**Background**

Police units need to watch a road accident or search farmland several kilometres away, starting from a lay-by with no runway. They need an electric patrol drone that takes off and lands vertically, cruises on a fixed wing and carries a camera for day and night.

The maker is a light-aircraft and drone firm. It has machining, sheet-metal, woodworking, moulding, printing, laminating, painting and electronics shops. Outside suppliers offer castings, forgings, extrusions, injection mouldings, rubber and composite stock.

**Goals**

- Cruise at 20 m/s or more, and stay up for 45 minutes with a fifth of the battery left.
- Hover with at least 1.3 times its weight in thrust.
- Hold a steady day and thermal picture, all the way round without unwinding, from 10° above the horizon to straight down.
- Land by itself on level, hard ground.
- Go by van between sites and be rigged there.

**Constraints**

- Width ready to fly: 3.2 m at most, so that it can start from one road lane.
- Take-off mass: 20 kg at most, camera included.
- Packed for the van, no item larger than 1.6 × 1.3 × 0.6 m.
- Electrical system: 44.4 V nominal, to suit the vehicles' chargers.
- An officer must be able to isolate the battery from outside, by hand and without tools. A radio command must stop all motors.
- Dry weather, −10 to 40 °C.
- 100 aircraft a year.
- Works cost: €9,000 at most, with camera and batteries. Tooling for the bodywork: €30,000 at most.

# The design

Positions are in millimetres: x from the centre plane, y aft from the skids' front tips, z up from the ground.

**What the brief loads**

1. **Three cases set the sizes.** In hover, 20 kg asks 196 N from the rotors. A hard pitch command leaves the front rotors at full thrust and the rear ones idle. Landing is taken at 2.5 g.

**Hovering and cruising with different propellers**

2. **Four fixed lift rotors, two fixed cruise propellers.** Tilting the cruise units would save motors, but ideal hover power rises as diameter falls. A 406 propeller needs 711/406 = 1.75 times the power of a 711 rotor at the same thrust. Fixed units also need no tilt bearings or locks.

3. **Lift drives.** Each gives 70 N, so 280/196 = 1.43 times the weight at 20 kg. Torque there is 2.5 × 49/70 = 1.75 N m, against 1.8 rated and 2.5 peak. The motors are bought 86 mm outrunners with their own bearings, driving directly.

4. **Cruise propellers on the wing.** One pusher on the tail's axis at z 215 would clear the ground by 215 − 203 = 12 mm and, even with longer legs and a lower ball, cross the camera's view astern. Two tractors at x ±402 avoid that and turn in opposite senses. At 8,000 rpm their 203 mm pitch gives 27 m/s, above the planned 23 m/s.

**A wing that comes apart with its rotors on**

5. **Span 2,800, area 0.71 m².** At 23 m/s (324 Pa) and 20 kg the lift coefficient is 196/(324 × 0.71) = 0.85. A one-piece wing would not pack. Each half therefore slides off two carbon joiners with its boom attached, and one M4 screw locks it.

6. **Main joiner 24.85 × 21.** Full thrust on one side gives 140 N × 0.579 m = 81 N m at the pod's side plate. Over 738 mm³ that is 110 MPa, modest for carbon.

7. **An 8 mm root rib.** In the pitch case the front rotor twists the spar by 70 N × 0.544 m = 38 N m. The rib passes this to the rear joiner. If it worked alone, its bond on the 28 mm spar would see 3.9 MPa; a 3 mm rib would see 10 MPa, too much for birch. The other ribs and the skins share the load. This bond needs a proof test.

**Booms that climb over the tail**

8. **Bent booms.** A straight boom under the wing would put the rear rotors near z 365. There their tips would meet the fins' leading edges, both near y 1,165. Bending the booms up lifts the hubs to z 473, 30 mm above the fin tips.

9. **Tube 22 × 2, 6061-T6.** At the front saddle's face, 70 N × 504 mm / 577 mm³ = 61 MPa. The tube is drilled only at its tips; saddles clamp it where it bends most.

**A camera ball close to the ground**

10. **A 120 mm ball under the belly.** The batteries fill the front of the pod for balance, so the camera hangs at y 516. Pan runs through a slip ring. Tilt covers 20° up to 90° down, with a hard stop just beyond to protect its cable. The yoke's collar is notched in front, up to 58 above the ball's centre. At 10° up the top edge of the thermal picture leaves the yoke at 44 + 31 × tan 22° = 57; a plain collar, ending at 46, would hide about half of that picture. Four dampers of 1.2 N/mm under about 0.7 kg give √(4,800/0.7)/2π = 13 Hz. The rotors turn at about 45 Hz in hover at 15.5 kg, and 52 Hz at 20 kg.

11. **Gimbal torque.** Half a kilogram 10 mm off its axis asks 0.05 N m; each motor is rated at 0.1. A 6800 bearing carries the ball's other side.

12. **Sprung legs of 5 mm 7075-T6.** A rear leg takes about 132 N at 20 kg and 2.5 g. Over 190 mm to its outer screw and 81 mm³ at that screw's hole, that is 310 MPa, about 60% of yield. Fatigue at that hole, over the aircraft's landings, has still to be worked out. Short legs save mass and drag, but leave only 10 mm under the ball. I therefore limit touchdown to 0.5 m/s. If the ball touches, it can ride up 12 mm on its dampers.

**Small surfaces, thin servos**

13. **One servo for each surface.** The aileron is worst. Full dynamic pressure over 325 × 57 mm, acting at half chord, gives 0.17 N m against 0.4 rated. Arm and horn are both 17 mm, so the ratio is 1:1.

14. **Hinge rods glued at one place.** Nylon grows more than carbon between −10 and 40 °C. One bond beside each horn lets it slide. The remaining 0.3 mm clearance over 17 mm gives about 1° of free play. That stays open: flutter has to be worked out with it, and the hinge bores made closer if it calls for that.

**Battery and wiring**

15. **Two six-cell 22 Ah packs in series** give 44.4 V and 977 Wh. Common polymer packs of this size and weight hold 16 Ah and would last about 33 minutes, 12 short of the brief. Semi-solid cells of 300 Wh/kg put a pack's 488 Wh into 1.63 kg, so it still weighs 1.9 kg and needs no longer bay. Six motors at 26 A draw 156 A, in short bursts, against the packs' peak of 220 A. A bridged 180 A plug between the packs sits in a well in the starboard flank, where a hand can pull it. Cables run inside pod, wings and booms; only short loops show at the motors. Each wing connects through one mixed power and signal plug.

**Bodywork for 100 aircraft a year**

16. **Formed ABS for the large skins.** Injection tools over a metre long would break the tooling limit, and laminates cost hand hours on every aircraft. Forming needs only simple tools. It asks for draft (1.8° here) and open shapes, so pod, wing and booms are split into halves. Strips back the pod's and booms' seams; carbon tubes back the leading edges.

17. **Sintered PA12 for the small, detailed pieces.** Lugs, servo pockets and bosses come without tools.

**How it is made**

- Formed ABS: pod shells 1.5 thick, nose cone, wing skins 1.0, boom halves 1.2. The dome is formed acrylic.
- Sintered PA12: hatches, belly panel, fairings, tail, control surfaces, rims and camera housing.
- Laser-cut birch plywood: frames, deck, ribs and webs, located by tabs and slots.
- Laser-cut and bent 7075: legs, with a 30 mm inside radius so that the hard sheet does not crack.
- 6061: bent boom tubes; milled saddles and lift mounts; turned adapters, cruise mounts and pitot mast; laser-cut horns, covers and hardpoints; sawn skids and gear beam.
- Moulded EPDM skid tips; an FR4 power board.
- Bought: carbon tubes, motors, propellers, servos, batteries, bearings, camera units and avionics.

**Order of assembly**

1. Bond deck, frames, side plates and nose ring; fit gear beam and avionics.
2. Add the lower shell, rear legs and tail cone, then close the upper shell.
3. Bond in the joiners; pass the power board through the nose; bolt on the front bow.
4. Add tail, skids and root fairings.
5. Thread ribs, hardpoints and nacelle core onto each spar, close the skins, and hang the aileron.
6. Build each boom round its tube and bolt it under its wing.
7. Slide on and lock the wings; hang the camera; fit panel and hatches.
8. Slide in and strap the batteries, then fit the nose. Rotors and propellers follow; the main plug goes in last.

For service, the nose comes off with four screws to free batteries and power board. A cover under each lift motor gives access to its screws and plug. Remove the tilt-stop screw before lowering the ball.

**Check against the brief**

The change to legs and ball called for below is not yet in the model: it still has the short legs and the ball at its present height.

- Cruise 20 m/s: planned at 23 m/s; to be tested.
- 45 minutes with reserve: not shown. Present estimates, as drawn, give 33 × 22/16 = 45.4 minutes, too close to call. That leaves nothing for more drag, which the longer legs and the lower ball will bring. Work it out again with them, the weighed mass and the measured drag, and then fly it. Cruising nearer the 20 m/s asked would save power, but at 20 kg it takes a lift coefficient of 0.85 × (23/20)² = 1.12; work out the margin to the stall first.
- Hover thrust 1.3: 1.43 at 20 kg with 42 V at the motors, but not shown on a low battery; the packs' voltage under that load must be worked out. Full thrust takes the motors' peak torque, so it serves for short bursts. Steady hover at 20 kg needs 1.75 of the rated 1.8 N m; motor heating there is to be tested, and so is full thrust with a fifth of the battery left.
- Camera view: missed in places. Pan is endless and tilt runs from 20° up to 90° down, but the nose dome blocks the view above about 5° straight ahead, and the tail above about 6° behind. The cruise propellers cross it above about 6° on either side of the nose. At 10° up the notch keeps the yoke out of the thermal picture, but to the sides the belly's edge still hides about a quarter of it. The legs cross the view too, and so do the skids, to the sides about 12–15° below the horizon. Before release the ball must hang lower, on legs lengthened by more than the drop, until nose, belly, tail and propellers clear its view at 10° up. This costs mass, drag and some of the 0.16 m spare in packed height. Question to the buyer: may legs and skids cross the view, if the aircraft turns to look past them? Picture steadiness: to be tested.
- Self-landing on hard ground: to be tested. The 10 mm under the ball is the weak spot: a 2.5 g landing can use it all. The longer legs must keep the ball off the ground through that whole springing.
- Width 3.2 m: met, 2.80 m.
- Mass 20 kg: met on estimate as drawn, at 15.5 kg; adding up the pieces in their chosen materials gives about 17.4 kg, still inside the limit. The longer legs will take some of the 2.6 kg left; add it up again before they go in. Weigh the first aircraft.
- Packed size: met. The body is 1.37 × 0.90 × 0.44 m with joiners; each wing with boom is about 1.28 × 1.13 × 0.41 m. The lift rotors are turned along the span. Rigging on site: met; each wing slides on, its plug mates with it, and one screw locks it.
- 44.4 V: met, 2 × 22.2 V in series. The model has no link to the vehicles' chargers yet; it needs a charging socket, or a series lead for the packs.
- Isolation by hand: met, by the outside plug. Stop by radio: provided; to be tested. The radio's range, for work several kilometres away, has yet to be calculated and flown.
- −10 to 40 °C, dry: to be tested, above all what the packs still give in the cold.
- 100 a year: suited to the chosen processes; output to be tested.
- Cost and tooling: not costed. Formed skins, tool-free nylon parts and bought carbon tubes serve them; the packs' semi-solid cells cost more than common ones. Before release, both sums must be drawn up against the €9,000 and the €30,000.

design.py (build123d, millimetres) builds the pieces and their assembly, and ends with product, the parts list, where each made piece names the folder of its shop programs. Its other words: bodies: what moves as one, the first standing still; joins: how the copies of a body hold; joints: a tree, each at 0 in the pose drawn; loops: pins that close a linkage; cables: drawn only; order: each copy with the way it comes from, and how far; show: about six seconds of the product at work; yearly: how many are made in a year; spec: the ratings, loads, sizes and flows of such a product; drives: what moves each axis; tools: tool points with their payload; balances: it walks, flies, swims or balances. Part 1 of 4:

FILE: design.py
"""Electric lift-and-cruise patrol drone. x runs to the port wing, y aft from the skids' front tips, z up from the ground."""

import math
from bisect import bisect
from functools import cache

from build123d import *


SIDES = (1, -1)  # port, starboard
DIAGONALS = (45, 135, 225, 315)
GLUE, BUTT = 0.2, 0.15  # bond lines: of a lap, and between two formed halves
PLAY = 0.3  # of a bonded seat in a laser-cut or sintered piece
SEAM = 0.4  # gap round a cover
PLY, RIB_PLY, ROOT_PLY = 4, 3, 8
M3_CLEAR, M4_CLEAR, PILOT = 3.4, 4.5, 1.7

# Pod. Rows: y, half width, belly, back, waist, fullness below and above the waist.
WAIST = 215
POD = (
    (-76, 0, 226, 226, 226, 2.2, 2.2),
    (-71, 21, 210, 243, 226, 2.3, 2.3),
    (-58, 39, 198, 259, 225, 2.4, 2.5),
    (-26, 63, 182, 286, 222, 2.7, 2.9),
    (24, 87, 165, 320, 218, 3.2, 3.6),
    (74, 101, 153, 343, 216, 3.8, 4.0),
    (122, 106, 146, 355, WAIST, 4.4, 4.3),
    (230, 108, 137, 364, WAIST, 4.8, 4.4),
    (330, 108, 130, 361, WAIST, 5.0, 4.4),
    (480, 108, 120, 349, WAIST, 5.0, 4.0),
    (640, 107, 111, 333, WAIST, 5.0, 3.6),
    (780, 101, 107, 314, WAIST, 4.4, 3.2),
    (920, 86, 112, 292, WAIST, 3.6, 2.9),
    (1060, 61, 138, 265, WAIST, 2.9, 2.6),
    (1180, 36, 175, 242, WAIST, 2.4, 2.4),
    (1240, 19, 198, 229, WAIST, 2.2, 2.2),
    (1262, 0, WAIST, WAIST, WAIST, 2.1, 2.1),
)
POD_WALL, DRAFT, LEDGE = 1.5, 1.8, 2
NOSE_SEAM, TAIL_SEAM = 122, 1070
FRONT_HATCH, REAR_HATCH = (185, 350), (480, 775)
HATCH_HALF, HATCH_R, HATCH_SCREW_X = 73, 16, 66
FRONT_HATCH_SCREWS, REAR_HATCH_SCREWS = (220, 315), (507, 629, 751)
BELLY_PANEL, BELLY_TOP, BELLY_R = (383, 678), 157, 20
BELLY_SCREWS, BELLY_SCREW_Z = (430, 535, 640), 145
NOSE_SCREW_Y, NOSE_SCREWS = 111, (186, 322)
RIM_OUT, RIM_IN = 9, 20  # a rim's reach under the shell and under its cover
GASKET_IN, GASKET_W, GASKET_T, GASKET_FLOOR, HATCH_LIP = 14.5, 5, 1.5, 2.5, 10  # a hatch's seal and its lip
HEAD_DEPTH, SEAT_DEPTH = 1.4, 3.5  # of a cover screw's head and of its insert, under the skin
DOME_D, DOME_WALL, DOME_CUT, DOME_AT, DOME_TILT = 144, 1.5, 4, (0, 28, 182), -15
DOME_SLOPE, DOME_RUN_OUT, DOME_GAP, NOSE_PORTS = 30, 20, 1.5, ((0, -12), (0, 14))
PITOT_AT, PITOT_HEIGHT, PITOT_LENGTH, PITOT_D = (172, 136), 31, 47, 4  # at: y, and degrees round the pod
PITOT_BORE, PITOT_TAIL, PITOT_STUB, PITOT_PLUG, MAST_D, MAST_BORE, MAST_HOLE = 2.6, 12, 14, (2.5, 6), 6.3, 2.2, 6.5
AERIAL_Y = 1125
VENT, VENT_PITCH, INLET_Y, OUTLET_Y = (4, 24), 9, 630, 1095  # cooling slots in the belly and under the tail cone

# Inside the pod
FRONT_FRAME_Y, GEAR_FRAME_Y, TAIL_FRAME_Y = 368, 694, 880
DECK_Z, DECK_HALF, TRAY_HALF, SHELF_Z = 185, 62, 90, 266
SIDE_TABS, GUSSET_TAB, GUSSET_Y, TRAY_TABS = ((195, 225), (255, 280)), (134, 160), 630, (20, 60)
WAIST_STRIP = (16, 1.5)
PACK, PACK_Y, STRAP_YS, STRAP_W, SILL, STOP_H = (76, 190, 62), 222, (190, 272), 20, 8, 14
PACK_PLUG_Y, POWER_PLUG, POLE_PITCH, PLUG_GRIP = 145, (34, 17), 16, 14
BOARD, BOARD_HOLES, BOARD_Z, STANDOFF = (116, 96, 2), (106, 86), 290, 10
PLUS_Y, MINUS_Y, WING_POST_X, LUG_PITCH, PILOT_PLUG, RADIO_PLUG = -18, -41, 32, 16, (6, 34), (36, 40)
AUTOPILOT_Y, RADIO_Y, DECK_HOLE_Y, GNSS_Y = 510, 650, 585, 742
AUTOPILOT, RADIO, AIRSPEED, AIRSPEED_AT = (56, 84, 18), (48, 70, 20), (20, 26, 11), (-44, 600)
RADIO_FINS, FAN, FAN_HOLES = 10, (40, 10), 32
KEY_AT, WELL_D, WELL_FLOOR = (202, 278), 44, 92  # the main plug's well in the starboard flank: y, z
ARMING_AT, RING_HALF, NOSE_PLUG, NOSE_PLUG_Z = (1092, 128), 72, (8, 24, 18), 288

# Skid gear
SKID_D, SKID_WALL, SKID_LENGTH, SKID_X, SKID_TOE = 16, 1.5, 908, 212, 3.4
TIP_D, TIP_LENGTH, TIP_END, TIP_RIBS = 25, 103, 3, 5
SKID_Z, TIP_BORE, TIP_HOLE = TIP_D / 2, SKID_D - 0.3, 10
LEG_T, LEG_W, FOOT_W, LEG_R, KNEE_Z, FOOT_Z = 5, 24, 10, 30, 36, 6.8
BOW_BREAK = 0.3  # the bow's cut edges are broken by this much, on both sides
BOW_SET, LEG_SET = 1.8, 2.7  # degrees that the shoulders are bent further; the weight springs them back to where they are drawn
BOW_Y, BOW_Z, BOW_HALF, BOW_BOLT_X, BOW_NUT_Z, BOW_PAD_W, BOW_WAY = 110, 143, 70, 55, 157, 14, 30
LEG_Y, LEG_Z, LEG_START, LEG_BEND_X, LEG_SCREWS = 716, 138, 15, 108, (28, 64)
SKID_SLOT, SKID_FLAT, SKID_PLUG = (LEG_T + 1, 15), 7.4, 30
LEG_SLOT = (92, 100, LEG_W + 4)
BEAM, BEAM_SCREW_X, BEAM_SCREW_ZS, WASHER = (150, 30, 5), 46, (141, 155), (12, 4.3, 1)  # an angle: length, flanges, wall

# Wing, from its leading edge. Plan: x, leading edge, chord.
WING_Y, WING_Z, INCIDENCE = 372, 318, 2
ROOT_X, KINK_X, TIP_X, TIP_CAP = 140, 700, 1380, 20
PLAN = ((KINK_X, 0, 280), (TIP_X, 25, 190))
THICKNESS, CAMBER, SKIN = 0.136, 0.015, 1.0
ROOT_FILLET, ROOT_FLARE = 15, (0, 15, 29, 42, 55, 68)  # radius, and degrees into it
ROOT_LIP = 0.9
NACELLE_X, NACELLE_Y, NACELLE_R = 402, -27, 33
NACELLE = ((-5, NACELLE_R), (20, 31), (50, 25), (80, 18), (110, 9))  # y, radius
FLANK_SCREW = (46, 38)  # y, and degrees each way from a nacelle's keel

# Inside the wing, and its aileron
SPAR, REAR_SPAR = (78, 3.2), (180, 3.5)
SPAR_D, SPAR_BORE, REAR_SPAR_D, REAR_SPAR_BORE, JOINER_PLAY = 28, 25, 16, 14, 0.15
JOINER_D, REAR_JOINER_D = SPAR_BORE - JOINER_PLAY, REAR_SPAR_BORE - JOINER_PLAY
SPAR_END, OUTER_SPAR, JOINER_HALF, REAR_JOINER_HALF = 835, (735, 1105), 450, 420
NOSE_TUBE_D, NOSE_ROD_D, WEB_Y, WEB_SPLIT = 8, 4, 219, 2.5
TIP_SPAR, TIP_SPAR_D = (52, 2), 12
INNER_RIBS, TAPER_RIB, SHORT_RIB = (260, 440, 698), 830, 1100
WIRE_WAY, PLUG_FLANGE, PLUG_BODY, PLUG_DEPTH = (128, 3), (53, 12.5), (39, 9), 6.8
LOCK_Y, LOCK_X, LOCK_T = 36, 126, 6
AILERON, AILERON_HINGE, AILERON_CUT, AILERON_HORN_X, FALSE_SPAR_Y = (962, 1287), (182, 2.6), 176, 990, 166
ESC_X, ESC_Y, ESC_PLATE, ESC_SCREWS, ESC, ESC_PITCH = 535, 131, (150, 76, 2), (140, 60), (36, 58, 15), 42
PHASE_HOLES, NACELLE_HOLE_Y, GROMMET_HOLE, LEAD_D, LEAD_X = (116, 138), 4, 10, 8, 14
CORE_LENGTH, CORE_SCREW_Y, CORE_FLAT = 19, -19, 30.3

# Booms. Rows as for the pod.
BOOM_X, LIFT_SEATS = 645, ((-94, 420), (943, 414))
BOOM = (
    (-138, 0, 415, 415, 415, 2.0, 2.0),
    (-133, 15, 408, 418, 414, 2.2, 2.6),
    (-117, 26, 401, 419, 413, 2.4, 3.5),
    (-94, 30, 395, 419, 411, 2.5, 4.0),
    (-62, 26, 389, 419, 407, 2.9, 3.7),
    (-25, 21, 388, 420, 404, 3.0, 3.0),
    (20, 20, 380, 417, 399, 3.0, 3.0),
    (65, 20, 359, 401, 380, 3.0, 3.0),
    (120, 20, 334, 378, 356, 3.0, 3.0),
    (210, 20, 299, 342, 320, 3.0, 3.0),
    (290, 21, 275, 319, 297, 3.0, 3.0),
    (370, 23, 266, 310, 288, 3.0, 3.0),
    (480, 23, 265, 309, 288, 3.0, 3.0),
    (590, 23, 265, 310, 288, 3.0, 3.0),
    (670, 21, 273, 317, 295, 3.0, 3.0),
    (750, 20, 308, 357, 333, 3.0, 3.0),
    (825, 20, 360, 404, 382, 3.0, 3.0),
    (874, 21, 382, 414, 398, 3.0, 3.0),
    (911, 26, 383, 413, 401, 2.9, 3.7),
    (943, 30, 389, 413, 405, 2.5, 4.0),
    (966, 26, 395, 413, 407, 2.4, 3.5),
    (982, 15, 402, 412, 408, 2.2, 2.6),
    (987, 0, 409, 409, 409, 2.0, 2.0),
)
BOOM_WALL = 1.2
CHIN_Z, CHIN_END, CHIN_R = -15, 64, 6  # the cover under a lift motor, from the motor's seat
CHIN_SCREWS, CHIN_THREAD = ((-18, -9), (23, -27.5)), 8  # y, and the seat of the head

# Inside the booms
TUBE_D, TUBE_WALL, TUBE_R, TUBE_Z, TUBE_DROP = 22, 2, 110, 287, 16
MOUNT_HOLE, MOUNT_T, MOUNT_W, MOUNT_ARM, SPIGOT, MOUNT_PIN_Y = 44, 6, 20, (16, -25, -5), (30, 58), 44  # arm: its start, underside and top
MOUNT_D, MOUNT_BORE, SPIGOT_D, PIN_LENGTH = MOUNT_HOLE - PLAY, 12, TUBE_D - 2 * TUBE_WALL - PLAY, 24
TUBE_PATH = (
    (LIFT_SEATS[0][0] + SPIGOT[0], LIFT_SEATS[0][1] - TUBE_DROP),
    (8, LIFT_SEATS[0][1] - TUBE_DROP),
    (302, TUBE_Z),
    (684, TUBE_Z),
    (846, LIFT_SEATS[1][1] - TUBE_DROP),
    (LIFT_SEATS[1][0] - SPIGOT[0], LIFT_SEATS[1][1] - TUBE_DROP),
)
SADDLE, SADDLE_GAP, BOOM_BOLTS, BOLT_X, SADDLE_HOLE, FORMER_Y, HARDPOINT_T = (35, 20, 14), 0.5, (420, 578), 14, 4.3, 499, 8
PAD_Z, PAD_THREAD, PAD_DRILL = TUBE_Z + SADDLE_GAP + SADDLE[2], 14, 17
BOOM_STRIP, KEEL_STRIP, RIDGE_STRIPS = (10, 1), (-26, 850), ((-66, 368), (662, 915))
PHASE_X, PHASE_PLUG, PHASE_PLUG_GAP = BOOM_X - LEAD_X, (5.8, 24, 16), 12

# Drives. Motors: bell diameter, height, base diameter and height, base thread and its circle.
LIFT_MOTOR, CRUISE_MOTOR = (86, 43, 60, 9, 4, 32), (62, 26, 52, 5, 3, 25)
HUB_D, HUB_CIRCLE, HUB_PILOT, ADAPTER_H, CAP_T = 30, 20, 10, 16, 2
CUP_D, CUP_BORE, CUP_DEPTH, CUP_FLANGE, CUP_FLOOR, CUP_HOLE = 54, 44, 15, 3, 4, 10
SPINNER_D, SPINNER_FLATS, SPINNER_H, SHAFT_D = 20, 18, 17, 8
# Blades. Rows: radius, chord, pitch angle, thickness, drop of the mid chord.
LIFT_BLADE = ((8, 22, 0, 6.5, 0), (38, 26, 9, 6, 0), (80, 52, 19, 5.5, 4), (120, 63, 17, 5, 5), (175, 59, 12, 4.4, 2.5), (240, 46, 9, 3.4, 0), (305, 31, 7, 2.4, -1.5), (342, 19, 6, 1.6, -2), (355.5, 8, 6, 1, -2))
CRUISE_BLADE = ((6, 16, 0, 9.5, 0), (24, 20, 22, 8, 0), (50, 30, 29, 5.5, -1), (80, 33, 22, 4.4, -2), (120, 28, 15, 3.3, -3.5), (165, 19, 11, 2.2, -5.5), (192, 12, 10, 1.4, -6.5), (203, 8, 9, 1, -7))
LIFT_HUB_H, CRUISE_HUB = 8, (24, 12)
LIFT_ANGLES = (4, 2, 128, 2)  # port front, port rear, starboard front, starboard rear
CRUISE_ANGLES = (87, 14)

# Tail. Stations: span, leading edge, chord.
STUB_X, PAD_X, FIN_X = 62, 356, 368
TAILPLANE, TAIL_THICKNESS, ELEVATOR_Y, ELEVATOR_HORN_X = (1085, 148), 0.10, 1190, 110
TAIL_SPAR_Y, TAIL_SPAR_D, TAIL_WIRE_Y, ELEVATOR_LUGS = 1112, 10, 1174, (200, 335)
FIN, FIN_THICKNESS = ((200, 1071, 162), (443, 1208, 88)), 0.125
RUDDER_HINGE, RUDDER_HORN_Z, RUDDER_LUGS = ((252, 1203), (443, 1255)), 324, (22, 166)
TAIL_WALL, EDGE = 1.0, 0.45
HINGE_D, HINGE_BORE, LUG_R, LUG_W, GLUE_WELL = 3, 3.3, 3.4, 8, (4.2, 6)

# Servo linkages: a parallelogram of arm, pushrod and horn.
LINK_LENGTH, LINK_ARM, HORN_T = 52, 17, 2
SERVO = (-7, 23, -5, 5, -35, -3)  # the case about its output
COVER, COVER_T, COVER_SCREWS = (-11, 28, -44, 8), 1.5, ((-6, -39.5), (23, -39.5), (20, 3))

# Camera ball
BALL_D, BALL_HALF, BALL_WALL, BALL_AT, PAN = 120, 35, 1.8, (0, 516, 70), 11
WINDOWS = ((-11, 39, 53.5), (37, 30, 55.5))  # elevation, diameter, seat radius
YOKE_TOP, YOKE_T, ARM_T, CHEEK_SCREWS = 68, 3, 4, ((-33, 6), (33, 6))
YOKE_NECK = 1.5  # joins the collar to the arms, behind the cheeks' rims
THERMAL, THERMAL_AT, THERMAL_LENS, STABILISER = (21, 14), (0, -24, 34), (14, 12), (26, 26, 8)  # the thermal core, by its front face, and the gimbal's controller
GIMBAL_MOTOR, GIMBAL_CIRCLE, GIMBAL_BORE, TILT_LEAD_Z, SLIP_RING, SLIP_SHAFT = (42, 20), 24, 13, 19, (12.5, 13.5), 5
PAN_PLATE_T, DAMPER, DAMPER_END, DAMPER_SQUARE = 3, (22, 20), 15, 100
BEARING, HOUSING_D, HOUSING_LENGTH, HOUSING_BORE = (10, 19, 5), 24, 7, 16.5  # a bearing 6800
STUB_D, SEAT_D = BEARING[0] - 0.02, BEARING[1] - 0.01  # f7, sliding, and K7, pressed: the outer ring turns under the load
LID_T, LID_R, LID_SCREWS, CAMERA_SCREWS = 4, 47, (0, 105, 255), ((-20, -18), (18, -18))
TILT_RANGE, TILT_OVERRUN, STOP_R, STOP_SLOT = (-20, 90), 5, 33, 7  # the tilt's stop, a screw's head in a curved slot behind the port cheek

ADD, CUT, KEEP = Mode.ADD, Mode.SUBTRACT, Mode.INTERSECT


# ---------------------------------------------------------------- plain features


def rod(d, z0, z1, mode=ADD):
    """A cylinder from z0 to z1 at each current location."""
    with Locations((0, 0, (z0 + z1) / 2)):
        Cylinder(d / 2, abs(z1 - z0), mode=mode)


def block(x0, x1, y0, y1, z0, z1, mode=ADD):
    with Locations(((x0 + x1) / 2, (y0 + y1) / 2, (z0 + z1) / 2)):
        Box(abs(x1 - x0), abs(y1 - y0), abs(z1 - z0), mode=mode)


def patch(u0, u1, v0, v1, r=0, mode=ADD):
    """A rectangle of a sketch, by its sides."""
    with Locations(((u0 + u1) / 2, (v0 + v1) / 2)):
        if r:
            RectangleRounded(abs(u1 - u0), abs(v1 - v0), r, mode=mode)
        else:
            Rectangle(abs(u1 - u0), abs(v1 - v0), mode=mode)


def spanwise(y, z):
    """A place whose z runs along x."""
    return Location((0, y, z), (0, 90, 0))


def lengthwise(x, z):
    """A place whose z runs along y."""
    return Location((x, 0, z), (-90, 0, 0))


def across(y):
    """The sketch plane (x, z) at station y; it extrudes forward."""
    return Plane.XZ.offset(-y)


def ring_of(d, count, start=0):
    return [Pos(d / 2 * math.cos(a), d / 2 * math.sin(a)) for a in (math.radians(start + 360 * k / count) for k in range(count))]


def corners(w, h):
    return [Pos(i * w / 2, j * h / 2) for i in SIDES for j in SIDES]


def turned(*outline):
    """A solid of revolution about z through (radius, z) corners."""
    with BuildPart() as part:
        with BuildSketch(Plane.XZ):
            Polygon(*outline, align=None)
        revolve(axis=Axis.Z)
    return part.part


def port_half(shape, short=0):
    with BuildPart() as part:
        add(shape)
        split(bisect_by=Plane.YZ.offset(short))
    return part.part


def mirrored(shape, plane=Plane.YZ):
    with BuildPart() as part:
        mirror(shape, plane)
    return part.part


# ---------------------------------------------------------------- sculpted bodies


def spread(rows, y):
    """Stations as angles from tip to tip, so that both ends close round."""
    return math.acos(min(1, max(-1, 1 - 2 * (y - rows[0][0]) / (rows[-1][0] - rows[0][0]))))


@cache
def row_at(rows, y):
    """The row at station y, on curves that pass through the given rows and never overshoot them."""
    keys = [spread(rows, r[0]) for r in rows]
    steps = [b - a for a, b in zip(keys, keys[1:])]
    rates = [[(v - u) / h for u, v in zip(a[1:], b[1:])] for a, b, h in zip(rows, rows[1:], steps)]
    slopes = [rates[0], *([2 * p * q / (p + q) if p * q > 0 else 0 for p, q in zip(a, b)] for a, b in zip(rates, rates[1:])), rates[-1]]
    k = min(bisect(keys, spread(rows, y)) - 1, len(steps) - 1)
    h = steps[k]
    t = (spread(rows, y) - keys[k]) / h
    return [(1 + 2 * t) * (1 - t) ** 2 * a + t * (1 - t) ** 2 * h * p + t * t * (3 - 2 * t) * b + t * t * (t - 1) * h * q for a, b, p, q in zip(rows[k][1:], rows[k + 1][1:], slopes[k], slopes[k + 1])]


def skin_point(rows, y, turn):
    """The point of the skin at station y, turn degrees round from the port waist. It has draft from its seam: the pod's waist, a boom's ridge and keel."""
    half, low, high, waist, n_low, n_high = row_at(rows, y)
    c, s = math.cos(math.radians(turn)), math.sin(math.radians(turn))
    depth, n = (high - waist, n_high) if s > 0 else (waist - low, n_low)
    reach = (abs(c) ** n + abs(s) ** n) ** (-1 / n)
    lean = math.tan(math.radians(DRAFT)) * reach
    half, depth = (half - lean * abs(s) * depth, depth) if rows is POD else (half, depth - lean * abs(c) * half)
    return Vector(half * reach * c, y, waist + depth * reach * s)


def skin_normal(rows, y, turn):
    along = skin_point(rows, y + 0.05, turn) - skin_point(rows, y - 0.05, turn)
    return along.cross(skin_point(rows, y, turn + 0.5) - skin_point(rows, y, turn - 0.5)).normalized()


def hoop(rows, y, wall, flat=False, count=40):
    """The closed outline at station y, wall inside the skin."""
    points = [skin_point(rows, y, a) - skin_normal(rows, y, a) * wall for a in (360 * k / count - 135 for k in range(count))]
    if flat:
        level = sum(p.Y for p in points) / count
        points = [Vector(p.X, level, p.Z) for p in points]
    return Wire([Edge.make_spline(points, periodic=True, parameters=list(range(count + 1)))])


@cache
def body(rows, wall=0.0, count=44):
    """The smooth solid through the rows, or the room inside a wall."""
    ys = [rows[0][0] + (rows[-1][0] - rows[0][0]) * (1 - math.cos(0.03 + (math.pi - 0.06) * k / count)) / 2 for k in range(count + 1)]
    return Solid.make_loft([hoop(rows, y, wall, flat=y in (ys[0], ys[-1])) for y in ys])


def pod_turn(y, test, low, high):
    """The angle round the pod, between low and high, at which test turns true."""
    for _ in range(30):
        middle = (low + high) / 2
        low, high = (low, middle) if test(skin_point(POD, y, middle)) else (middle, high)
    return low


def pod_side(y, z):
    return skin_point(POD, y, pod_turn(y, lambda p: p.Z > z, -90, 90)).X


def station(y, turn, side, free):
    """A plane on the pod's skin: z out of it, x toward the free edge of the rim behind it."""
    turn = turn if side > 0 else 180 - turn
    normal, free = skin_normal(POD, y, turn), Vector(free)
    return Plane(skin_point(POD, y, turn), free - normal * free.dot(normal), normal)


def back_stations(ys):
    return [station(y, pod_turn(y, lambda p: p.X < HATCH_SCREW_X, 0, 90), s, (-s, 0, 0)) for s in SIDES for y in ys]


def side_stations(places, free):
    return [station(y, pod_turn(y, lambda p: p.Z > z, -90, 90), s, free) for s in SIDES for y, z in places]


# ---------------------------------------------------------------- airfoils


def foil_point(chord, thickness, camber, edge, s, face):
    """The point at the fraction s of the chord on the upper (1) or lower (-1) face of a NACA four-digit section with a blunt edge."""
    half = 5 * thickness * (0.2969 * math.sqrt(s) - 0.126 * s - 0.3516 * s**2 + 0.2843 * s**3 - 0.1036 * s**4)
    return Vector(0, s * chord, chord * 4 * camber * s * (1 - s) + face * (chord * half + edge * s))


def foil_points(x, lead, chord, thickness, camber=0, edge=EDGE, wall=0, end=1, count=14):
    """From the upper trailing edge round the nose to the lower one, wall inside the face, cut off at the fraction end."""
    def at(k):
        return foil_point(chord, thickness, camber, edge, end * (1 - math.cos(k / count * math.pi / 2)), 1 if k < 0 else -1)

    ways = [(at(k + 0.01) - at(k - 0.01)).normalized() for k in range(-count, count + 1)]
    return [Vector(x, lead - wall * way.Z, wall * way.Y) + at(k) for k, way in zip(range(-count, count + 1), ways)]


def foil(points):
    return Wire([Edge.make_spline(points, parameters=list(range(len(points)))), Edge.make_line(points[-1], points[0])])


def between(a, b, at):
    """The row between the rows a and b whose first size is at."""
    return [u + (v - u) * (at - a[0]) / (b[0] - a[0]) for u, v in zip(a, b)]


def wing_plan(x):
    return between(*PLAN, max(x, KINK_X))[1:]


def wing_points(x, wall=0, end=None):
    lead, chord = wing_plan(x)
    return foil_points(x, lead, chord, THICKNESS, CAMBER, SKIN + 0.2, wall, (end - lead) / chord if end else 1)


def wing_face(x, y, face):
    """The height of the wing's upper or lower face."""
    lead, chord = wing_plan(x)
    return foil_point(chord, THICKNESS, CAMBER, SKIN + 0.2, (y - lead) / chord, face).Z


def wing_section(x, wall, end):
    """The wing's section at x as a face (y, z) of a sketch."""
    return Face(foil([Vector(p.Y, p.Z) for p in wing_points(x, wall, end)][::-1]))


def surface_section(x, hinge, middle, r, tail, edge, wall=0):
    """A control surface's section: a round nose of radius r about the hinge, and flat faces to the trailing edge."""
    r, top, low = r - wall, Vector(x, hinge, middle + r - wall), Vector(x, hinge, middle - r + wall)
    tail_top, tail_low = Vector(x, tail, edge), Vector(x, tail, -edge)
    return Wire([Edge.make_three_point_arc(top, (x, hinge - r, middle), low), Edge.make_line(low, tail_low), Edge.make_line(tail_low, tail_top), Edge.make_line(tail_top, top)])


def surface_room(x, hinge, middle, r, tail, edge):
    """The hollow of a control surface, from behind its hinge bore to where its walls meet."""
    def inside(y, face):
        return Vector(x, y, between((hinge, middle + face * r), (tail, face * edge), y)[1] - face * TAIL_WALL)

    front, back = hinge + HINGE_D, between((r, hinge), (edge, tail), TAIL_WALL + 0.6)[1]
    return Wire.make_polygon([inside(front, 1), inside(front, -1), inside(back, -1), inside(back, 1)])


# ---------------------------------------------------------------- places

WING = Location((0, WING_Y, WING_Z), (-INCIDENCE, 0, 0))
TAIL = Pos(0, 0, WAIST)
GIMBAL = Location(BALL_AT, (0, 0, PAN))
DOME = Location(DOME_AT, (DOME_TILT, 0, 0))
FLIP = Rot(180, 0, 0)


def fin_place(side):
    """A fin is drawn like a wing: x is its height, z its thickness."""
    return Location(Plane((side * FIN_X, 0, 0), (0, 0, 1), (-1, 0, 0)))


def skid_place(side):
    return Location((side * SKID_X, 0, SKID_Z), (0, 0, -side * SKID_TOE))


def skid_x(y):
    return SKID_X + y * math.tan(math.radians(SKID_TOE))


def in_wing(x, y, z):
    return (WING * Pos(x, y, z)).position


def lower_plane(x, y, length, depth):
    """A plane parallel to the wing's underside, depth inside it at (x, y); its z points into the wing."""
    slope = (wing_face(x, y + length / 2, -1) - wing_face(x, y - length / 2, -1)) / length
    return Location((x, y, wing_face(x, y, -1) + depth), (math.degrees(math.atan(slope)), 0, 0))


def other_side(plane):
    def flipped(v):
        return Vector(-v.X, v.Y, v.Z)

    return Plane(flipped(plane.origin), flipped(plane.x_dir), flipped(plane.z_dir))


FRONT_HATCH_STATIONS, REAR_HATCH_STATIONS = back_stations(FRONT_HATCH_SCREWS), back_stations(REAR_HATCH_SCREWS)
BELLY_STATIONS = side_stations([(y, BELLY_SCREW_Z) for y in BELLY_SCREWS], (0, 0, -1))
NOSE_STATIONS = side_stations([(NOSE_SCREW_Y, z) for z in NOSE_SCREWS], (0, -1, 0))
PITOT_STATION = station(*PITOT_AT, 1, (0, 1, 0))
AERIAL_STATION, ARMING_STATION = station(AERIAL_Y, -90, 1, (1, 0, 0)), station(*ARMING_AT, 1, (0, 1, 0))
SHELL_HOLES = [(in_wing(0, *at), d) for at, d in ((SPAR, SPAR_BORE + 3), (REAR_SPAR, REAR_SPAR_BORE + 2), (WIRE_WAY, 20))]
ESC_SEAT = lower_plane(ESC_X, ESC_Y, ESC_PLATE[1], 2.6) * Pos(-ESC_X, 0, 0)
LIFT_PLACES = [Location((s * BOOM_X, y, z), (0, 0, turn)) for s in SIDES for (y, z), turn in zip(LIFT_SEATS, (0, 180))]
CRUISE_PLACES = [WING * Location((s * NACELLE_X, NACELLE_Y - CUP_FLANGE, 0), (90, 0, 0)) for s in SIDES]
CORE_SCREWS = [Location((0, CORE_SCREW_Y, 0), (0, turn, 0)) for turn in DIAGONALS]
FLANK_R, FLANK_SLOPE = between(*NACELLE[1:3], FLANK_SCREW[0])[1] + 0.2, 13
FLANK_SCREWS = [Rot(0, 180 + s * FLANK_SCREW[1], 0) * Location((0, FLANK_SCREW[0], FLANK_R), (-FLANK_SLOPE, 0, 0)) for s in SIDES]
KEY = Location((0, *KEY_AT), (0, -90, 0)) * Rot(0, 0, 90)  # z out of the starboard flank, x aft
BOARD_PLACE = Location((0, FRONT_FRAME_Y - STANDOFF, BOARD_Z), (90, 0, 0))  # upright, its parts facing forward
BOW_PLACES = [Pos(s * BOW_BOLT_X, BOW_Y, BOW_NUT_Z) for s in SIDES]

# A linkage's planes have z along the hinge, x aft and y out of the face that carries the horn (into it, to starboard).
HINGE_WAY = Vector(RUDDER_HINGE[1][0] - RUDDER_HINGE[0][0], RUDDER_HINGE[1][1] - RUDDER_HINGE[0][1], 0).normalized()
RUDDER_FOOT = Plane((*RUDDER_HINGE[0], 0), Vector(0, 0, 1).cross(HINGE_WAY), HINGE_WAY)
RUDDER_HORN = RUDDER_FOOT.offset((RUDDER_HORN_Z - RUDDER_HINGE[0][0]) / HINGE_WAY.X)
ELEVATOR_HORN = Plane((ELEVATOR_HORN_X, ELEVATOR_Y, 0), (0, 1, 0), (-1, 0, 0))
RUDDER_SERVO, ELEVATOR_SERVO = (p.shift_origin(p.origin - p.x_dir * LINK_LENGTH) for p in (RUDDER_HORN, ELEVATOR_HORN))
AILERON_RISE = AILERON_HINGE[1] - wing_face(AILERON_HORN_X, AILERON_HINGE[0] - LINK_LENGTH, -1) - SERVO[3] - 2
AILERON_HORN = Plane((AILERON_HORN_X, *AILERON_HINGE), (0, math.sqrt(LINK_LENGTH**2 - AILERON_RISE**2), AILERON_RISE), (-1, 0, 0))
AILERON_SERVO = Plane(AILERON_HORN.origin - AILERON_HORN.x_dir * LINK_LENGTH, Plane(lower_plane(AILERON_HORN_X, AILERON_HINGE[0] - 44, 40, 0)).y_dir, (-1, 0, 0))


def linkage(place, horn, servo, side):
    planes = [Plane(place * Location(p)) for p in (horn, servo)]
    return (*(Location(p if side > 0 else other_side(p)) for p in planes), side)


LINKS = {
    "port aileron": linkage(WING, AILERON_HORN, AILERON_SERVO, 1),
    "starboard aileron": linkage(WING, AILERON_HORN, AILERON_SERVO, -1),
    "port rudder": linkage(fin_place(1), RUDDER_HORN, RUDDER_SERVO, 1),
    "starboard rudder": linkage(fin_place(1), RUDDER_HORN, RUDDER_SERVO, -1),
    "elevator": linkage(TAIL, ELEVATOR_HORN, ELEVATOR_SERVO, 1),
    "starboard elevator": linkage(TAIL, ELEVATOR_HORN, ELEVATOR_SERVO, -1),
}


# ---------------------------------------------------------------- pod

RIM_FACE, RIM_BACK = POD_WALL + GLUE, POD_WALL + GLUE + LEDGE


def hatch_prism(span, grow):
    with BuildPart() as prism:
        with BuildSketch(Plane.XY.offset(WAIST + 50)):
            patch(-HATCH_HALF - grow, HATCH_HALF + grow, span[0] - grow, span[1] + grow, max(HATCH_R + grow, 6))
        extrude(amount=120)
    return prism.part


def belly_prism(grow):
    with BuildPart() as prism:
        with BuildSketch(Plane.YZ):
            patch(BELLY_PANEL[0] - grow, BELLY_PANEL[1] + grow, 50, BELLY_TOP + grow, max(BELLY_R + grow, 6))
        extrude(amount=120, both=True)
    return prism.part


def screw_pads(stations):
    """On a cover: a flat pad, and a recess for a button head."""
    with Locations(*stations):
        rod(9, -SEAT_DEPTH, -0.8)
        rod(6.4, -HEAD_DEPTH, 2, CUT)
        rod(M3_CLEAR, -6, 0, CUT)


def insert_bosses(stations, sideways):
    """On a rim: a boss with a blind hole for a heat-set insert, and a pocket for the cover's pad, or a way if that comes in sideways."""
    with Locations(*stations):
        rod(14, -6, -3)
        rod(9, -10.5, -5)
        rod(11.4, -SEAT_DEPTH, 1, CUT)
        if sideways:
            block(0, 20, -4.8, 4.8, -SEAT_DEPTH, 1, CUT)
        rod(4, -9, 0, CUT)


def vents(y, z0, z1):
    with Locations(*[(k * VENT_PITCH, y, (z0 + z1) / 2) for k in (-2.5, -1.5, -0.5, 0.5, 1.5, 2.5)]):
        Box(*VENT, z1 - z0, mode=CUT)


def make_upper_shell():
    with BuildPart() as shell:
        add(body(POD))
        block(-120, 120, NOSE_SEAM, TAIL_SEAM - GLUE, WAIST + BUTT / 2, 400, KEEP)
        add(body(POD, POD_WALL), mode=CUT)
        add([hatch_prism(FRONT_HATCH, 0), hatch_prism(REAR_HATCH, 0)], mode=CUT)
        for at, d in SHELL_HOLES:  # joiners and wing harness
            with Locations(spanwise(at.Y, at.Z)):
                rod(d, -120, 120, CUT)
        with Locations(PITOT_STATION):
            rod(MAST_HOLE, -4, 4, CUT)
        with Locations(KEY):  # for the main plug
            rod(WELL_D, WELL_FLOOR, 120, CUT)
    return shell.part


def make_lower_shell():
    with BuildPart() as shell:
        add(body(POD))
        block(-120, 120, NOSE_SEAM, TAIL_SEAM - GLUE, 80, WAIST - BUTT / 2, KEEP)
        add(body(POD, POD_WALL), mode=CUT)
        add(belly_prism(0), mode=CUT)
        with BuildSketch(Plane.XY.offset(100)):
            for s in SIDES:
                patch(s * LEG_SLOT[0], s * LEG_SLOT[1], LEG_Y - LEG_SLOT[2] / 2, LEG_Y + LEG_SLOT[2] / 2, 3)
        extrude(amount=BELLY_TOP - 100, mode=CUT)
    return shell.part


def make_waist_strip():
    """Lies behind the shells' seam, half on each, and lines them up"""
    width, thick = WAIST_STRIP
    ys = [NOSE_SEAM + 18 + (TAIL_SEAM - NOSE_SEAM - 34) * k / 16 for k in range(17)]
    outer, inner = ([(pod_side(y, WAIST + width / 2) - POD_WALL - 0.08 - depth, y) for y in ys] for depth in (0, thick))
    with BuildPart() as strip:
        with BuildSketch():
            with BuildLine():
                Spline(*outer)
                Spline(*inner)
                Line(outer[0], inner[0])
                Line(outer[-1], inner[-1])
            make_face()
        extrude(amount=width / 2, both=True)
    return strip.part


def make_plug_well():
    """Bonded behind the starboard flank; it holds the main socket where a hand reaches its plug from outside"""
    with BuildPart() as well:
        with Locations(KEY):
            rod(WELL_D + 10, WELL_FLOOR + 6.5, 120)
            rod(WELL_D + 4, WELL_FLOOR - 2, 120)
            block(-POWER_PLUG[0] / 2 - 2, POWER_PLUG[0] / 2 + 2, -POWER_PLUG[1] / 2 - 2, POWER_PLUG[1] / 2 + 2, WELL_FLOOR - 12, WELL_FLOOR)
            rod(WELL_D, WELL_FLOOR, 120, CUT)
            Box(POWER_PLUG[0] + PLAY, POWER_PLUG[1] + PLAY, 240, mode=CUT)
        add(body(POD, RIM_FACE), mode=KEEP)
    return well.part


def dome_seat(wall=0):
    """The flat under the nose that the dome is bonded to. The round step behind it slopes, and runs out forward in two tangents"""

    def outline(r, z):
        (x, y), (u, v) = ((d * math.cos(math.radians(a)), d * math.sin(math.radians(a))) for d, a in ((r, DOME_RUN_OUT), (220, DOME_RUN_OUT - 90)))
        arc = Edge.make_three_point_arc((x, y, z), (0, r, z), (-x, y, z))
        return Wire([arc, *Wire.make_polygon([(-x, y, z), (-x - u, y + v, z), (x + u, y + v, z), (x, y, z)], close=False).edges()])

    r, z = DOME_D / 2 + DOME_GAP + wall * math.tan(math.radians(45 - DOME_SLOPE / 2)), wall - DOME_CUT
    return DOME * Solid.make_loft([outline(r, z), outline(r + 40 * math.tan(math.radians(DOME_SLOPE)), z - 40)], ruled=True)


def nose_body(wall, end):
    """The nose, or the room inside its wall. The edge between the dome's step and the belly is rounded."""

    def on_step(edge):
        p = (DOME.inverse() * Pos(edge @ 0.5)).position
        return p.Z < wall - DOME_CUT - 0.3 and math.hypot(p.X, p.Y) < DOME_D / 2 + 12

    with BuildPart() as nose:
        add(body(POD, wall))
        block(-120, 120, -100, end, 100, 400, KEEP)
        add(dome_seat(wall), mode=CUT)
        fillet(nose.edges().filter_by(GeomType.BSPLINE).filter_by(on_step), 3.5 - wall)
    return nose.part


def nose_room():
    return nose_body(POD_WALL, NOSE_SEAM + 5)


def make_nose_cone():
    with BuildPart() as cone:
        add(nose_body(0, NOSE_SEAM - SEAM))
        add(nose_room(), mode=CUT)
        with Locations(*BOW_PLACES):  # ways for the bow's pads, open to the rim
            rod(BOW_WAY, BOW_Z - BOW_NUT_Z, 4, CUT)
        with Locations(*NOSE_STATIONS):
            rod(M3_CLEAR, -4, 1, CUT)
        with Locations(DOME), Locations(*NOSE_PORTS):  # for camera and rangefinder
            rod(15, -10, 5, CUT)
    return cone.part


def make_dome():
    with BuildPart() as dome:
        Sphere(DOME_D / 2)
        Sphere(DOME_D / 2 - DOME_WALL, mode=CUT)
        split(bisect_by=Plane.XY.offset(-DOME_CUT - GLUE), keep=Keep.BOTTOM)
    return dome.part


@cache
def make_nose_ring():
    """In two halves. Joins the shells' mouths, and carries the nose cone, the bow and the battery tray; its sill stops the packs"""
    with BuildPart() as ring:
        add(body(POD, RIM_FACE))
        block(-120, 120, NOSE_SCREW_Y - 7.5, NOSE_SEAM + 16, 100, 400, KEEP)
        with BuildPart(mode=CUT):
            add(body(POD, RIM_BACK))
            block(-120, 120, NOSE_SEAM, NOSE_SEAM + PLY, 100, 400, CUT)
            block(-120, BOW_BOLT_X + BOW_PAD_W / 2, 90, NOSE_SEAM, 100, BOW_NUT_Z, CUT)
            with Locations(*[(BOW_BOLT_X + s * (BOW_PAD_W / 2 + 3), 0) for s in SIDES]):  # gussets from the bow's pad up to the deck
                block(-1.2, 1.2, NOSE_SEAM, NOSE_SEAM + 20, 100, DECK_Z - PLY - GLUE, CUT)
        with BuildSketch(across(NOSE_SEAM + PLY + 1)):
            patch(-PACK[0] - 3, PACK[0] + 3, DECK_Z + SILL, 275, 3)
            patch(-RING_HALF, RING_HALF, 250, 339, 20)
            patch(TRAY_TABS[0] - PLAY / 2, TRAY_TABS[1] + PLAY / 2, DECK_Z - PLY, DECK_Z + PLAY)
        extrude(amount=PLY + 2, mode=CUT)
        with Locations((BOW_BOLT_X, BOW_Y)):  # a pad as long as the bow is wide
            block(-BOW_PAD_W / 2, BOW_PAD_W / 2, -LEG_W / 2, LEG_W / 2 - SEAM, BOW_Z + LEG_T / 2, BOW_NUT_Z)
            rod(M4_CLEAR, 140, BOW_NUT_Z + 1, CUT)
        with Locations(*NOSE_STATIONS):
            rod(9, -9, -RIM_FACE - 0.5)
            rod(4, -10, 0, CUT)
    return port_half(ring.part)


def make_nose_ring_starboard():
    return mirrored(make_nose_ring())


def pod_cover(prism, stations):
    with BuildPart() as cover:
        add(body(POD))
        add(prism, mode=KEEP)
        add(body(POD, POD_WALL), mode=CUT)
        screw_pads(stations)
    return cover.part


def hatch_band(span, inset, width, outer, inner):
    """A band round a hatch's opening, inset from its edge, between two bodies."""
    with BuildPart() as band:
        add(outer)
        add(hatch_prism(span, -inset), mode=KEEP)
        add([inner, hatch_prism(span, -inset - width)], mode=CUT)
    return band.part


def hatch(span, stations):
    """A lip inside the rim stiffens it over its gasket."""
    with BuildPart() as cover:
        add(pod_cover(hatch_prism(span, -SEAM), stations))
        add(hatch_band(span, RIM_IN + 0.6, POD_WALL, body(POD, POD_WALL / 2), Pos(0, 0, -HATCH_LIP) * body(POD)))
    return cover.part


def make_gasket(span):
    """Foam tape in the rim's rebate, inside the screws; the hatch squeezes it by a third"""
    return hatch_band(span, GASKET_IN, GASKET_W, body(POD, GASKET_FLOOR - GASKET_T), body(POD, GASKET_FLOOR))


def pod_rim(outside, inside, stations, rebate=None):
    """A ledge bonded under an opening; a hatch's has a rebate for the gasket"""
    with BuildPart() as rim:
        add(body(POD, RIM_FACE))
        add(outside, mode=KEEP)
        add([body(POD, RIM_BACK), inside], mode=CUT)
        insert_bosses(stations, sideways=not rebate)
        if rebate:
            with BuildPart(mode=CUT):
                add(rebate)
                add(body(POD, GASKET_FLOOR), mode=CUT)
        with Locations(spanwise(SHELL_HOLES[1][0].Y, SHELL_HOLES[1][0].Z)):  # clear of the rear joiner
            rod(REAR_SPAR_BORE + 4, -120, 120, CUT)
    return rim.part


def hatch_rim(span, stations):
    return pod_rim(hatch_prism(span, RIM_OUT), hatch_prism(span, -RIM_IN), stations, hatch_prism(span, 0.5 - GASKET_IN))


def make_front_hatch():
    return hatch(FRONT_HATCH, FRONT_HATCH_STATIONS)


def make_rear_hatch():
    return hatch(REAR_HATCH, REAR_HATCH_STATIONS)


@cache
def make_belly_panel():  # in two halves, bonded along the keel
    with BuildPart() as panel:
        add(pod_cover(belly_prism(-SEAM), BELLY_STATIONS))
        with Locations(BALL_AT):
            rod(BALL_D + 6, 0, 80, CUT)
        vents(INLET_Y, 100, 130)
    return port_half(panel.part)


def make_belly_panel_starboard():
    return mirrored(make_belly_panel())


def make_front_hatch_rim():
    return hatch_rim(FRONT_HATCH, FRONT_HATCH_STATIONS)


def make_rear_hatch_rim():
    return hatch_rim(REAR_HATCH, REAR_HATCH_STATIONS)


@cache
def make_belly_rim():
    return port_half(pod_rim(belly_prism(RIM_OUT), belly_prism(-RIM_IN - 1), BELLY_STATIONS))


def make_belly_rim_starboard():
    return mirrored(make_belly_rim())


def frame_outline(y):
    """The sketch (x, z) of a frame that stands from y to y + PLY, clear of the skin on both its sides, and notched for the waist strips."""
    middle, points = y + PLY / 2, []
    for turn in range(0, 360, 9):
        normal = skin_normal(POD, middle, turn)
        p = skin_point(POD, middle, turn) - normal * (POD_WALL + 0.1 + abs(normal.Y) * PLY / 2) / (1 - normal.Y**2)
        points.append((p.X, p.Z))
    floor = pod_side(y + PLY, WAIST + WAIST_STRIP[0] / 2) - POD_WALL - WAIST_STRIP[1] - 0.2
    with BuildSketch() as outline:
        add(Face(Wire([Edge.make_spline(points, periodic=True, parameters=list(range(41)))])))
        for s in SIDES:
            patch(s * floor, s * 120, WAIST - WAIST_STRIP[0] / 2, WAIST + WAIST_STRIP[0] + 1, mode=CUT)
    return outline.sketch


def tab_slot(u0, u1, v0, v1):
    patch(u0 - PLAY / 2, u1 + PLAY / 2, v0 - PLAY / 2, v1 + PLAY / 2, mode=CUT)


def side_tab_slots(*tabs):
    for s in SIDES:
        for z0, z1 in tabs:
            tab_slot(*sorted((s * DECK_HALF, s * (DECK_HALF + PLY))), z0, z1)
        patch(s * 75, s * 92, 190, 265, 8, CUT)


def make_front_frame():
    """Carries the power board on its front face"""
    with BuildPart() as frame:
        with BuildSketch(across(FRONT_FRAME_Y + PLY)):
            add(frame_outline(FRONT_FRAME_Y))
            tab_slot(-DECK_HALF, DECK_HALF, DECK_Z - PLY, DECK_Z)
            patch(-52, 52, DECK_Z - PLY + 1, 238, mode=CUT)
            patch(-42, 42, 256, 328, 12, CUT)
            patch(-55, 55, 143, 166, 9, CUT)
            with Locations((0, BOARD_Z)), Locations(*corners(*BOARD_HOLES)):
                Circle(M3_CLEAR / 2, mode=CUT)
            side_tab_slots(*SIDE_TABS)
        extrude(amount=PLY)
    return frame.part


BEAM_SCREWS = [(s * BEAM_SCREW_X, z) for s in SIDES for z in BEAM_SCREW_ZS]


def make_gear_frame():
    with BuildPart() as frame:
        with BuildSketch(across(GEAR_FRAME_Y + PLY)):
            add(frame_outline(GEAR_FRAME_Y))
            patch(-120, 120, 292, 400, mode=CUT)
            patch(-48, 48, 195, 252, 10, CUT)
            tab_slot(-30, 30, DECK_Z - PLY, DECK_Z)
            tab_slot(-30, 30, SHELF_Z - PLY, SHELF_Z)
            patch(-8, 8, SHELF_Z + 5, SHELF_Z + 15, 4, CUT)  # way for the receiver's lead
            side_tab_slots(*SIDE_TABS, GUSSET_TAB)
            with Locations(*BEAM_SCREWS):
                Circle(M4_CLEAR / 2, mode=CUT)
        extrude(amount=PLY)
    return frame.part


def make_tail_frame():
    with BuildPart() as frame:
        with BuildSketch(across(TAIL_FRAME_Y + PLY)):
            add(frame_outline(TAIL_FRAME_Y))
            patch(-70, 70, 132, 275, 48, CUT)
        extrude(amount=PLY)
    return frame.part


def make_side_plate():
    """Carries the joiners between the front frame and the gear frame, and braces that behind the gear beam"""
    front, low = FRONT_FRAME_Y + PLY, DECK_Z - 12
    with BuildPart() as plate:
        with BuildSketch(Plane.YZ):
            Polygon((front, low), (GUSSET_Y, low), (GEAR_FRAME_Y, GUSSET_TAB[0] - 8), (GEAR_FRAME_Y, 290), (568, 329), (530, 330), (490, 326), (462, 341), (front, 341), align=None)
            for z0, z1 in SIDE_TABS:
                patch(FRONT_FRAME_Y, GEAR_FRAME_Y + PLY, z0, z1)
            patch(GEAR_FRAME_Y - 1, GEAR_FRAME_Y + PLY, *GUSSET_TAB)
            for y0, y1, top in ((390, 438, 295), (462, 540, 290), (564, 672, 275)):
                patch(y0, y1, 200, top, 14, CUT)
            for at, d in ((SPAR, JOINER_D + PLAY), (REAR_SPAR, REAR_JOINER_D + PLAY)):
                with Locations((in_wing(0, *at).Y, in_wing(0, *at).Z)):
                    Circle(d / 2, mode=CUT)
            patch(486, 514, 302, 340, 6, CUT)  # way for the wing harness
        extrude(amount=PLY / 2, both=True)
    return plate.part


PACK_STOP_Y = PACK_Y + PACK[1] / 2 + 0.5


def make_deck():
    """The battery tray in front, the avionics deck behind"""
    with BuildPart() as deck:
        with BuildSketch(Plane.XY.offset(DECK_Z - PLY)):
            patch(-TRAY_HALF, TRAY_HALF, NOSE_SEAM + PLY, FRONT_FRAME_Y)
            patch(-DECK_HALF, DECK_HALF, FRONT_FRAME_Y, GEAR_FRAME_Y)
            patch(-30, 30, GEAR_FRAME_Y, GEAR_FRAME_Y + PLY)
            for s in SIDES:
                patch(s * TRAY_TABS[0], s * TRAY_TABS[1], NOSE_SEAM, NOSE_SEAM + PLY)
                tab_slot(*sorted(s * x for x in TRAY_TABS), PACK_STOP_Y, PACK_STOP_Y + PLY)
                for y in STRAP_YS:
                    patch(s * PACK[0], s * (PACK[0] + 4.5), y - STRAP_W / 2 - 2, y + STRAP_W / 2 + 2, 1, CUT)
                patch(s * 14, s * 60, STRAP_YS[0] + 14, STRAP_YS[1] - 14, 10, CUT)
            patch(-40, 40, FRONT_FRAME_Y + 22, 446, 12, CUT)
            with Locations((0, BALL_AT[1])), Locations(*corners(DAMPER_SQUARE, DAMPER_SQUARE)):
                Circle(M4_CLEAR / 2, mode=CUT)
            with Locations((0, DECK_HOLE_Y)):
                SlotOverall(34, 14, rotation=90, mode=CUT)
        extrude(amount=PLY)
    return deck.part


def make_pack_stop():
    """Stands in the deck behind the packs"""
    with BuildPart() as stop:
        with BuildSketch(across(PACK_STOP_Y + PLY)):
            patch(-PACK[0], PACK[0], DECK_Z, DECK_Z + STOP_H, 2)
            for s in SIDES:
                patch(s * TRAY_TABS[0], s * TRAY_TABS[1], DECK_Z - PLY, DECK_Z + 1)
        extrude(amount=PLY)
    return stop.part


def make_shelf():
    """Holds the satellite receiver under the rear hatch"""
    with BuildPart() as shelf:
        with BuildSketch(Plane.XY.offset(SHELF_Z - PLY)):
            patch(-38, 38, GEAR_FRAME_Y + PLY, GNSS_Y + 30, 3)
            patch(-30, 30, GEAR_FRAME_Y, GEAR_FRAME_Y + PLY)
        extrude(amount=PLY)
    return shelf.part


def root_flare(angle, sunk=0):
    """The wing's section where it has run angle degrees into the fillet, or sunk from there along the lip's bevel; it flares less on top, where the pod's shoulder falls away."""
    points, a, out = [], math.radians(angle), Vector(1, 0, 0)
    share = math.sin(a) / math.sin(math.radians(ROOT_FLARE[-1]))
    for p, q in zip(wing_points(ROOT_X), wing_points(ROOT_X, -1)):
        way = q - p
        reach = ROOT_FILLET * (1 - 0.72 * max(way.Z, 0) ** 2 * min(1, 1.6 - p.Y / PLAN[0][2]))
        edge = in_wing(*(p + way * reach * (1 - math.cos(a))))
        turn = pod_turn(edge.Y, lambda at: at.Z > edge.Z, -90, 90)
        normal = skin_normal(POD, edge.Y, turn)
        off = ROOT_FILLET * (1 - share) + (ROOT_LIP + GLUE) / normal.X * share
        points.append(skin_point(POD, edge.Y, turn) + out * off - (out + normal).normalized() * sunk)
    return points

@cache
def make_root_fairing():
    lock = WING * Pos(LOCK_X, LOCK_Y, 0)
    with BuildPart() as fairing:
        flare = [*(root_flare(angle) for angle in ROOT_FLARE), root_flare(ROOT_FLARE[-1], 2 * ROOT_LIP)]
        add(Solid.make_loft([foil(points) for points in ([in_wing(*p) for p in wing_points(ROOT_X)], *flare, [Vector(45, p.Y, p.Z) for p in flare[-1]])], ruled=True))
        add(body(POD, -GLUE), mode=CUT)
        with BuildPart(mode=CUT):  # hollow, with a block for the wing lock
            extrude(WING * Face(foil(wing_points(40, 2, 240))), ROOT_X - 43, (1, 0, 0))
            with Locations(lock):
                block(-12, 20, -10, 10, -20, LOCK_T / 2 + 4, CUT)
        with Locations(WING):
            for at, d in ((SPAR, JOINER_D), (REAR_SPAR, REAR_JOINER_D)):
                with Locations(spanwise(*at)):
                    rod(d + 5, 114, ROOT_X - 1)
                    rod(d + PLAY, 110, ROOT_X + 1, CUT)
            with Locations((ROOT_X, *WIRE_WAY)):
                block(-PLUG_DEPTH, -1, -PLUG_FLANGE[0] / 2 - 3, PLUG_FLANGE[0] / 2 + 3, -9, 9)
                Box(20, PLUG_BODY[0] + 2.4, PLUG_BODY[1] + 2.4, mode=CUT)
                Box(2, PLUG_FLANGE[0] + 1, PLUG_FLANGE[1] + 1, mode=CUT)
        with Locations(lock):
            block(-8, 20, -7.3, 7.3, -LOCK_T / 2, LOCK_T / 2 + 0.4, CUT)
            rod(M4_CLEAR, -20, LOCK_T / 2 + 2, CUT)
            rod(8, -20, -LOCK_T / 2 - 6, CUT)
    return fairing.part


def make_root_fairing_starboard():
    return mirrored(make_root_fairing())


MAST_TOP = PITOT_HEIGHT + PITOT_D
MAST = ((MAST_BORE / 2, -PITOT_STUB), (PITOT_D / 2, -PITOT_STUB), (PITOT_D / 2, -4), (5.5, -4), (5.5, -2.2), (MAST_D / 2, -2.2), (MAST_D / 2, MAST_TOP - 1), (MAST_D / 2 - 1, MAST_TOP), (MAST_BORE / 2, MAST_TOP))
PITOT_HEAD = spanwise(0, PITOT_HEIGHT)


def make_pitot_mast():
    """Bonded into the shell from inside; its bore leads from the tube in its head to the stub that takes the hose."""
    with BuildPart() as mast:
        add(turned(*MAST))  # the bore runs through, and the tube's glue fills its top
        with Locations(PITOT_HEAD):
            rod(PITOT_D + 0.1, -MAST_D, MAST_D, CUT)
    return mast.part


def make_pitot_tube():
    """Open from its mouth to the side hole over the mast's bore; a pin plugs its tail."""
    with BuildPart() as tube:
        with Locations(spanwise(0, 0)):
            rod(PITOT_D, -PITOT_LENGTH, PITOT_TAIL)
            rod(PITOT_BORE, -PITOT_LENGTH, PITOT_TAIL, CUT)
        rod(MAST_BORE, -PITOT_D, 0, CUT)
    return tube.part


# ---------------------------------------------------------------- skid gear


def leg_line(start, bend_x, z, y):
    """A leg's middle line (x, z): level, then down and out to the knee, then upright into the skid."""
    return [(start, z), (bend_x, z), (skid_x(y), KNEE_Z), (skid_x(y), FOOT_Z)]


BOW_LINE, LEG_LINE = leg_line(0, BOW_HALF, BOW_Z, BOW_Y), leg_line(LEG_START, LEG_BEND_X, LEG_Z, LEG_Y)


def spring_leg(line, holes):
    bend, knee = Vector(line[1][0], 0, line[1][1]), Vector(line[2][0], 0, line[2][1])
    way = (knee - bend).normalized()
    slope, middle_r = math.asin(-way.Z), LEG_R + LEG_T / 2
    start, end = middle_r * math.tan(slope / 2), (knee - bend).length - middle_r * math.tan((math.pi / 2 - slope) / 2)
    with BuildPart() as leg:
        with BuildLine(Plane.XZ) as path:
            FilletPolyline(*line, radius=middle_r)
        with BuildSketch(Plane.YZ.offset(line[0][0])):
            with Locations((0, line[0][1])):
                Rectangle(LEG_W, LEG_T)
        sweep(path=path.line)
        with BuildSketch(Plane(bend, way, way.cross(Vector(0, 1, 0)))):  # the taper
            for s in SIDES:
                Polygon(*[(start, s * LEG_W / 2), (end, s * FOOT_W / 2), (end + 60, s * FOOT_W / 2), (end + 60, s * LEG_W), (start, s * LEG_W)][::s], align=None)
        extrude(amount=40, both=True, mode=CUT)
        with Locations(*[(x, 0, line[0][1]) for x in holes]):
            rod(M4_CLEAR, -LEG_T, LEG_T, CUT)
        with Locations(spanwise(0, SKID_Z)):
            rod(3, knee.X - LEG_T, knee.X + LEG_T, CUT)  # tapped M3
    return leg.part


def make_front_bow():
    half = spring_leg(BOW_LINE, [BOW_BOLT_X])
    with BuildPart() as bow:
        add(half)
        mirror(about=Plane.YZ)
    return bow.part


def make_rear_leg():
    return spring_leg(LEG_LINE, LEG_SCREWS)


BEAM_HOLES = [Pos(s * x, LEG_Y - GEAR_FRAME_Y - PLY) for s in SIDES for x in LEG_SCREWS]
BEAM_Z = LEG_Z - LEG_T / 2 - BEAM[2]
BEAM_TAPS = [lengthwise(x, z - BEAM_Z) for x, z in BEAM_SCREWS]


def make_gear_beam():
    """An angle behind the gear frame: the rear legs lie on one flange, and two rows of screws hold the other"""
    length, flange, wall = BEAM
    with BuildPart() as beam:
        with BuildSketch(Plane.YZ):
            patch(0, flange, 0, wall)
            patch(0, wall, 0, flange)
        extrude(amount=length / 2, both=True)
        with Locations(*BEAM_HOLES, *BEAM_TAPS):
            rod(4, 0, wall, CUT)  # tapped M4
    return beam.part


def skid_feet(side):
    """Where the legs stand in a skid, with z along the screws."""
    return [Location((0, y / math.cos(math.radians(SKID_TOE)), 0), (0, 0, side * SKID_TOE)) * Rot(0, side * 90, 0) for y in (BOW_Y, LEG_Y)]


def make_skid(side):
    with BuildPart() as skid:
        with Locations(lengthwise(0, 0)):
            rod(SKID_D, TIP_END, SKID_LENGTH - TIP_END)
            rod(SKID_D - 2 * SKID_WALL, 0, SKID_LENGTH, CUT)
        with BuildSketch():
            with Locations(*[foot.position for foot in skid_feet(side)]):
                SlotOverall(SKID_SLOT[1], SKID_SLOT[0], rotation=90)
        extrude(amount=SKID_D, mode=CUT)
        with Locations(*skid_feet(side)):
            rod(M3_CLEAR, 0, SKID_D, CUT)
            rod(6.5, SKID_FLAT, SKID_D, CUT)
    return skid.part


def make_skid_plug():
    """Fills the skid round a foot, so that its screw clamps through solid; turned over, it fits the other side"""
    with BuildPart() as plug:
        with Locations(lengthwise(0, 0)):
            rod(SKID_D - 2 * SKID_WALL - PLAY, -SKID_PLUG / 2, SKID_PLUG / 2)
        with Locations(Rot(0, 0, SKID_TOE)):
            Box(LEG_T + PLAY, FOOT_W + 1, SKID_D, mode=CUT)
            with Locations(spanwise(0, 0)):
                rod(M3_CLEAR, -SKID_D, SKID_D, CUT)
    return plug.part


def make_skid_tip():
    """A ribbed rubber sleeve, 0.3 tight on its tube."""
    r, pitch = TIP_D / 2, TIP_LENGTH / TIP_RIBS
    with BuildPart() as tip:
        with BuildSketch(Plane.XZ) as half:
            Polygon((TIP_HOLE / 2, 0), (r, 0), (r, TIP_LENGTH), (TIP_BORE / 2, TIP_LENGTH), (TIP_BORE / 2, TIP_END), (TIP_HOLE / 2, TIP_END), align=None)
            fillet(half.vertices().group_by(Axis.X)[-1], 2.5)
            with Locations(*[(r + 0.4, pitch * k) for k in range(1, TIP_RIBS)]):
                Circle(1.6, mode=CUT)
        revolve(axis=Axis.Z)
    return tip.part
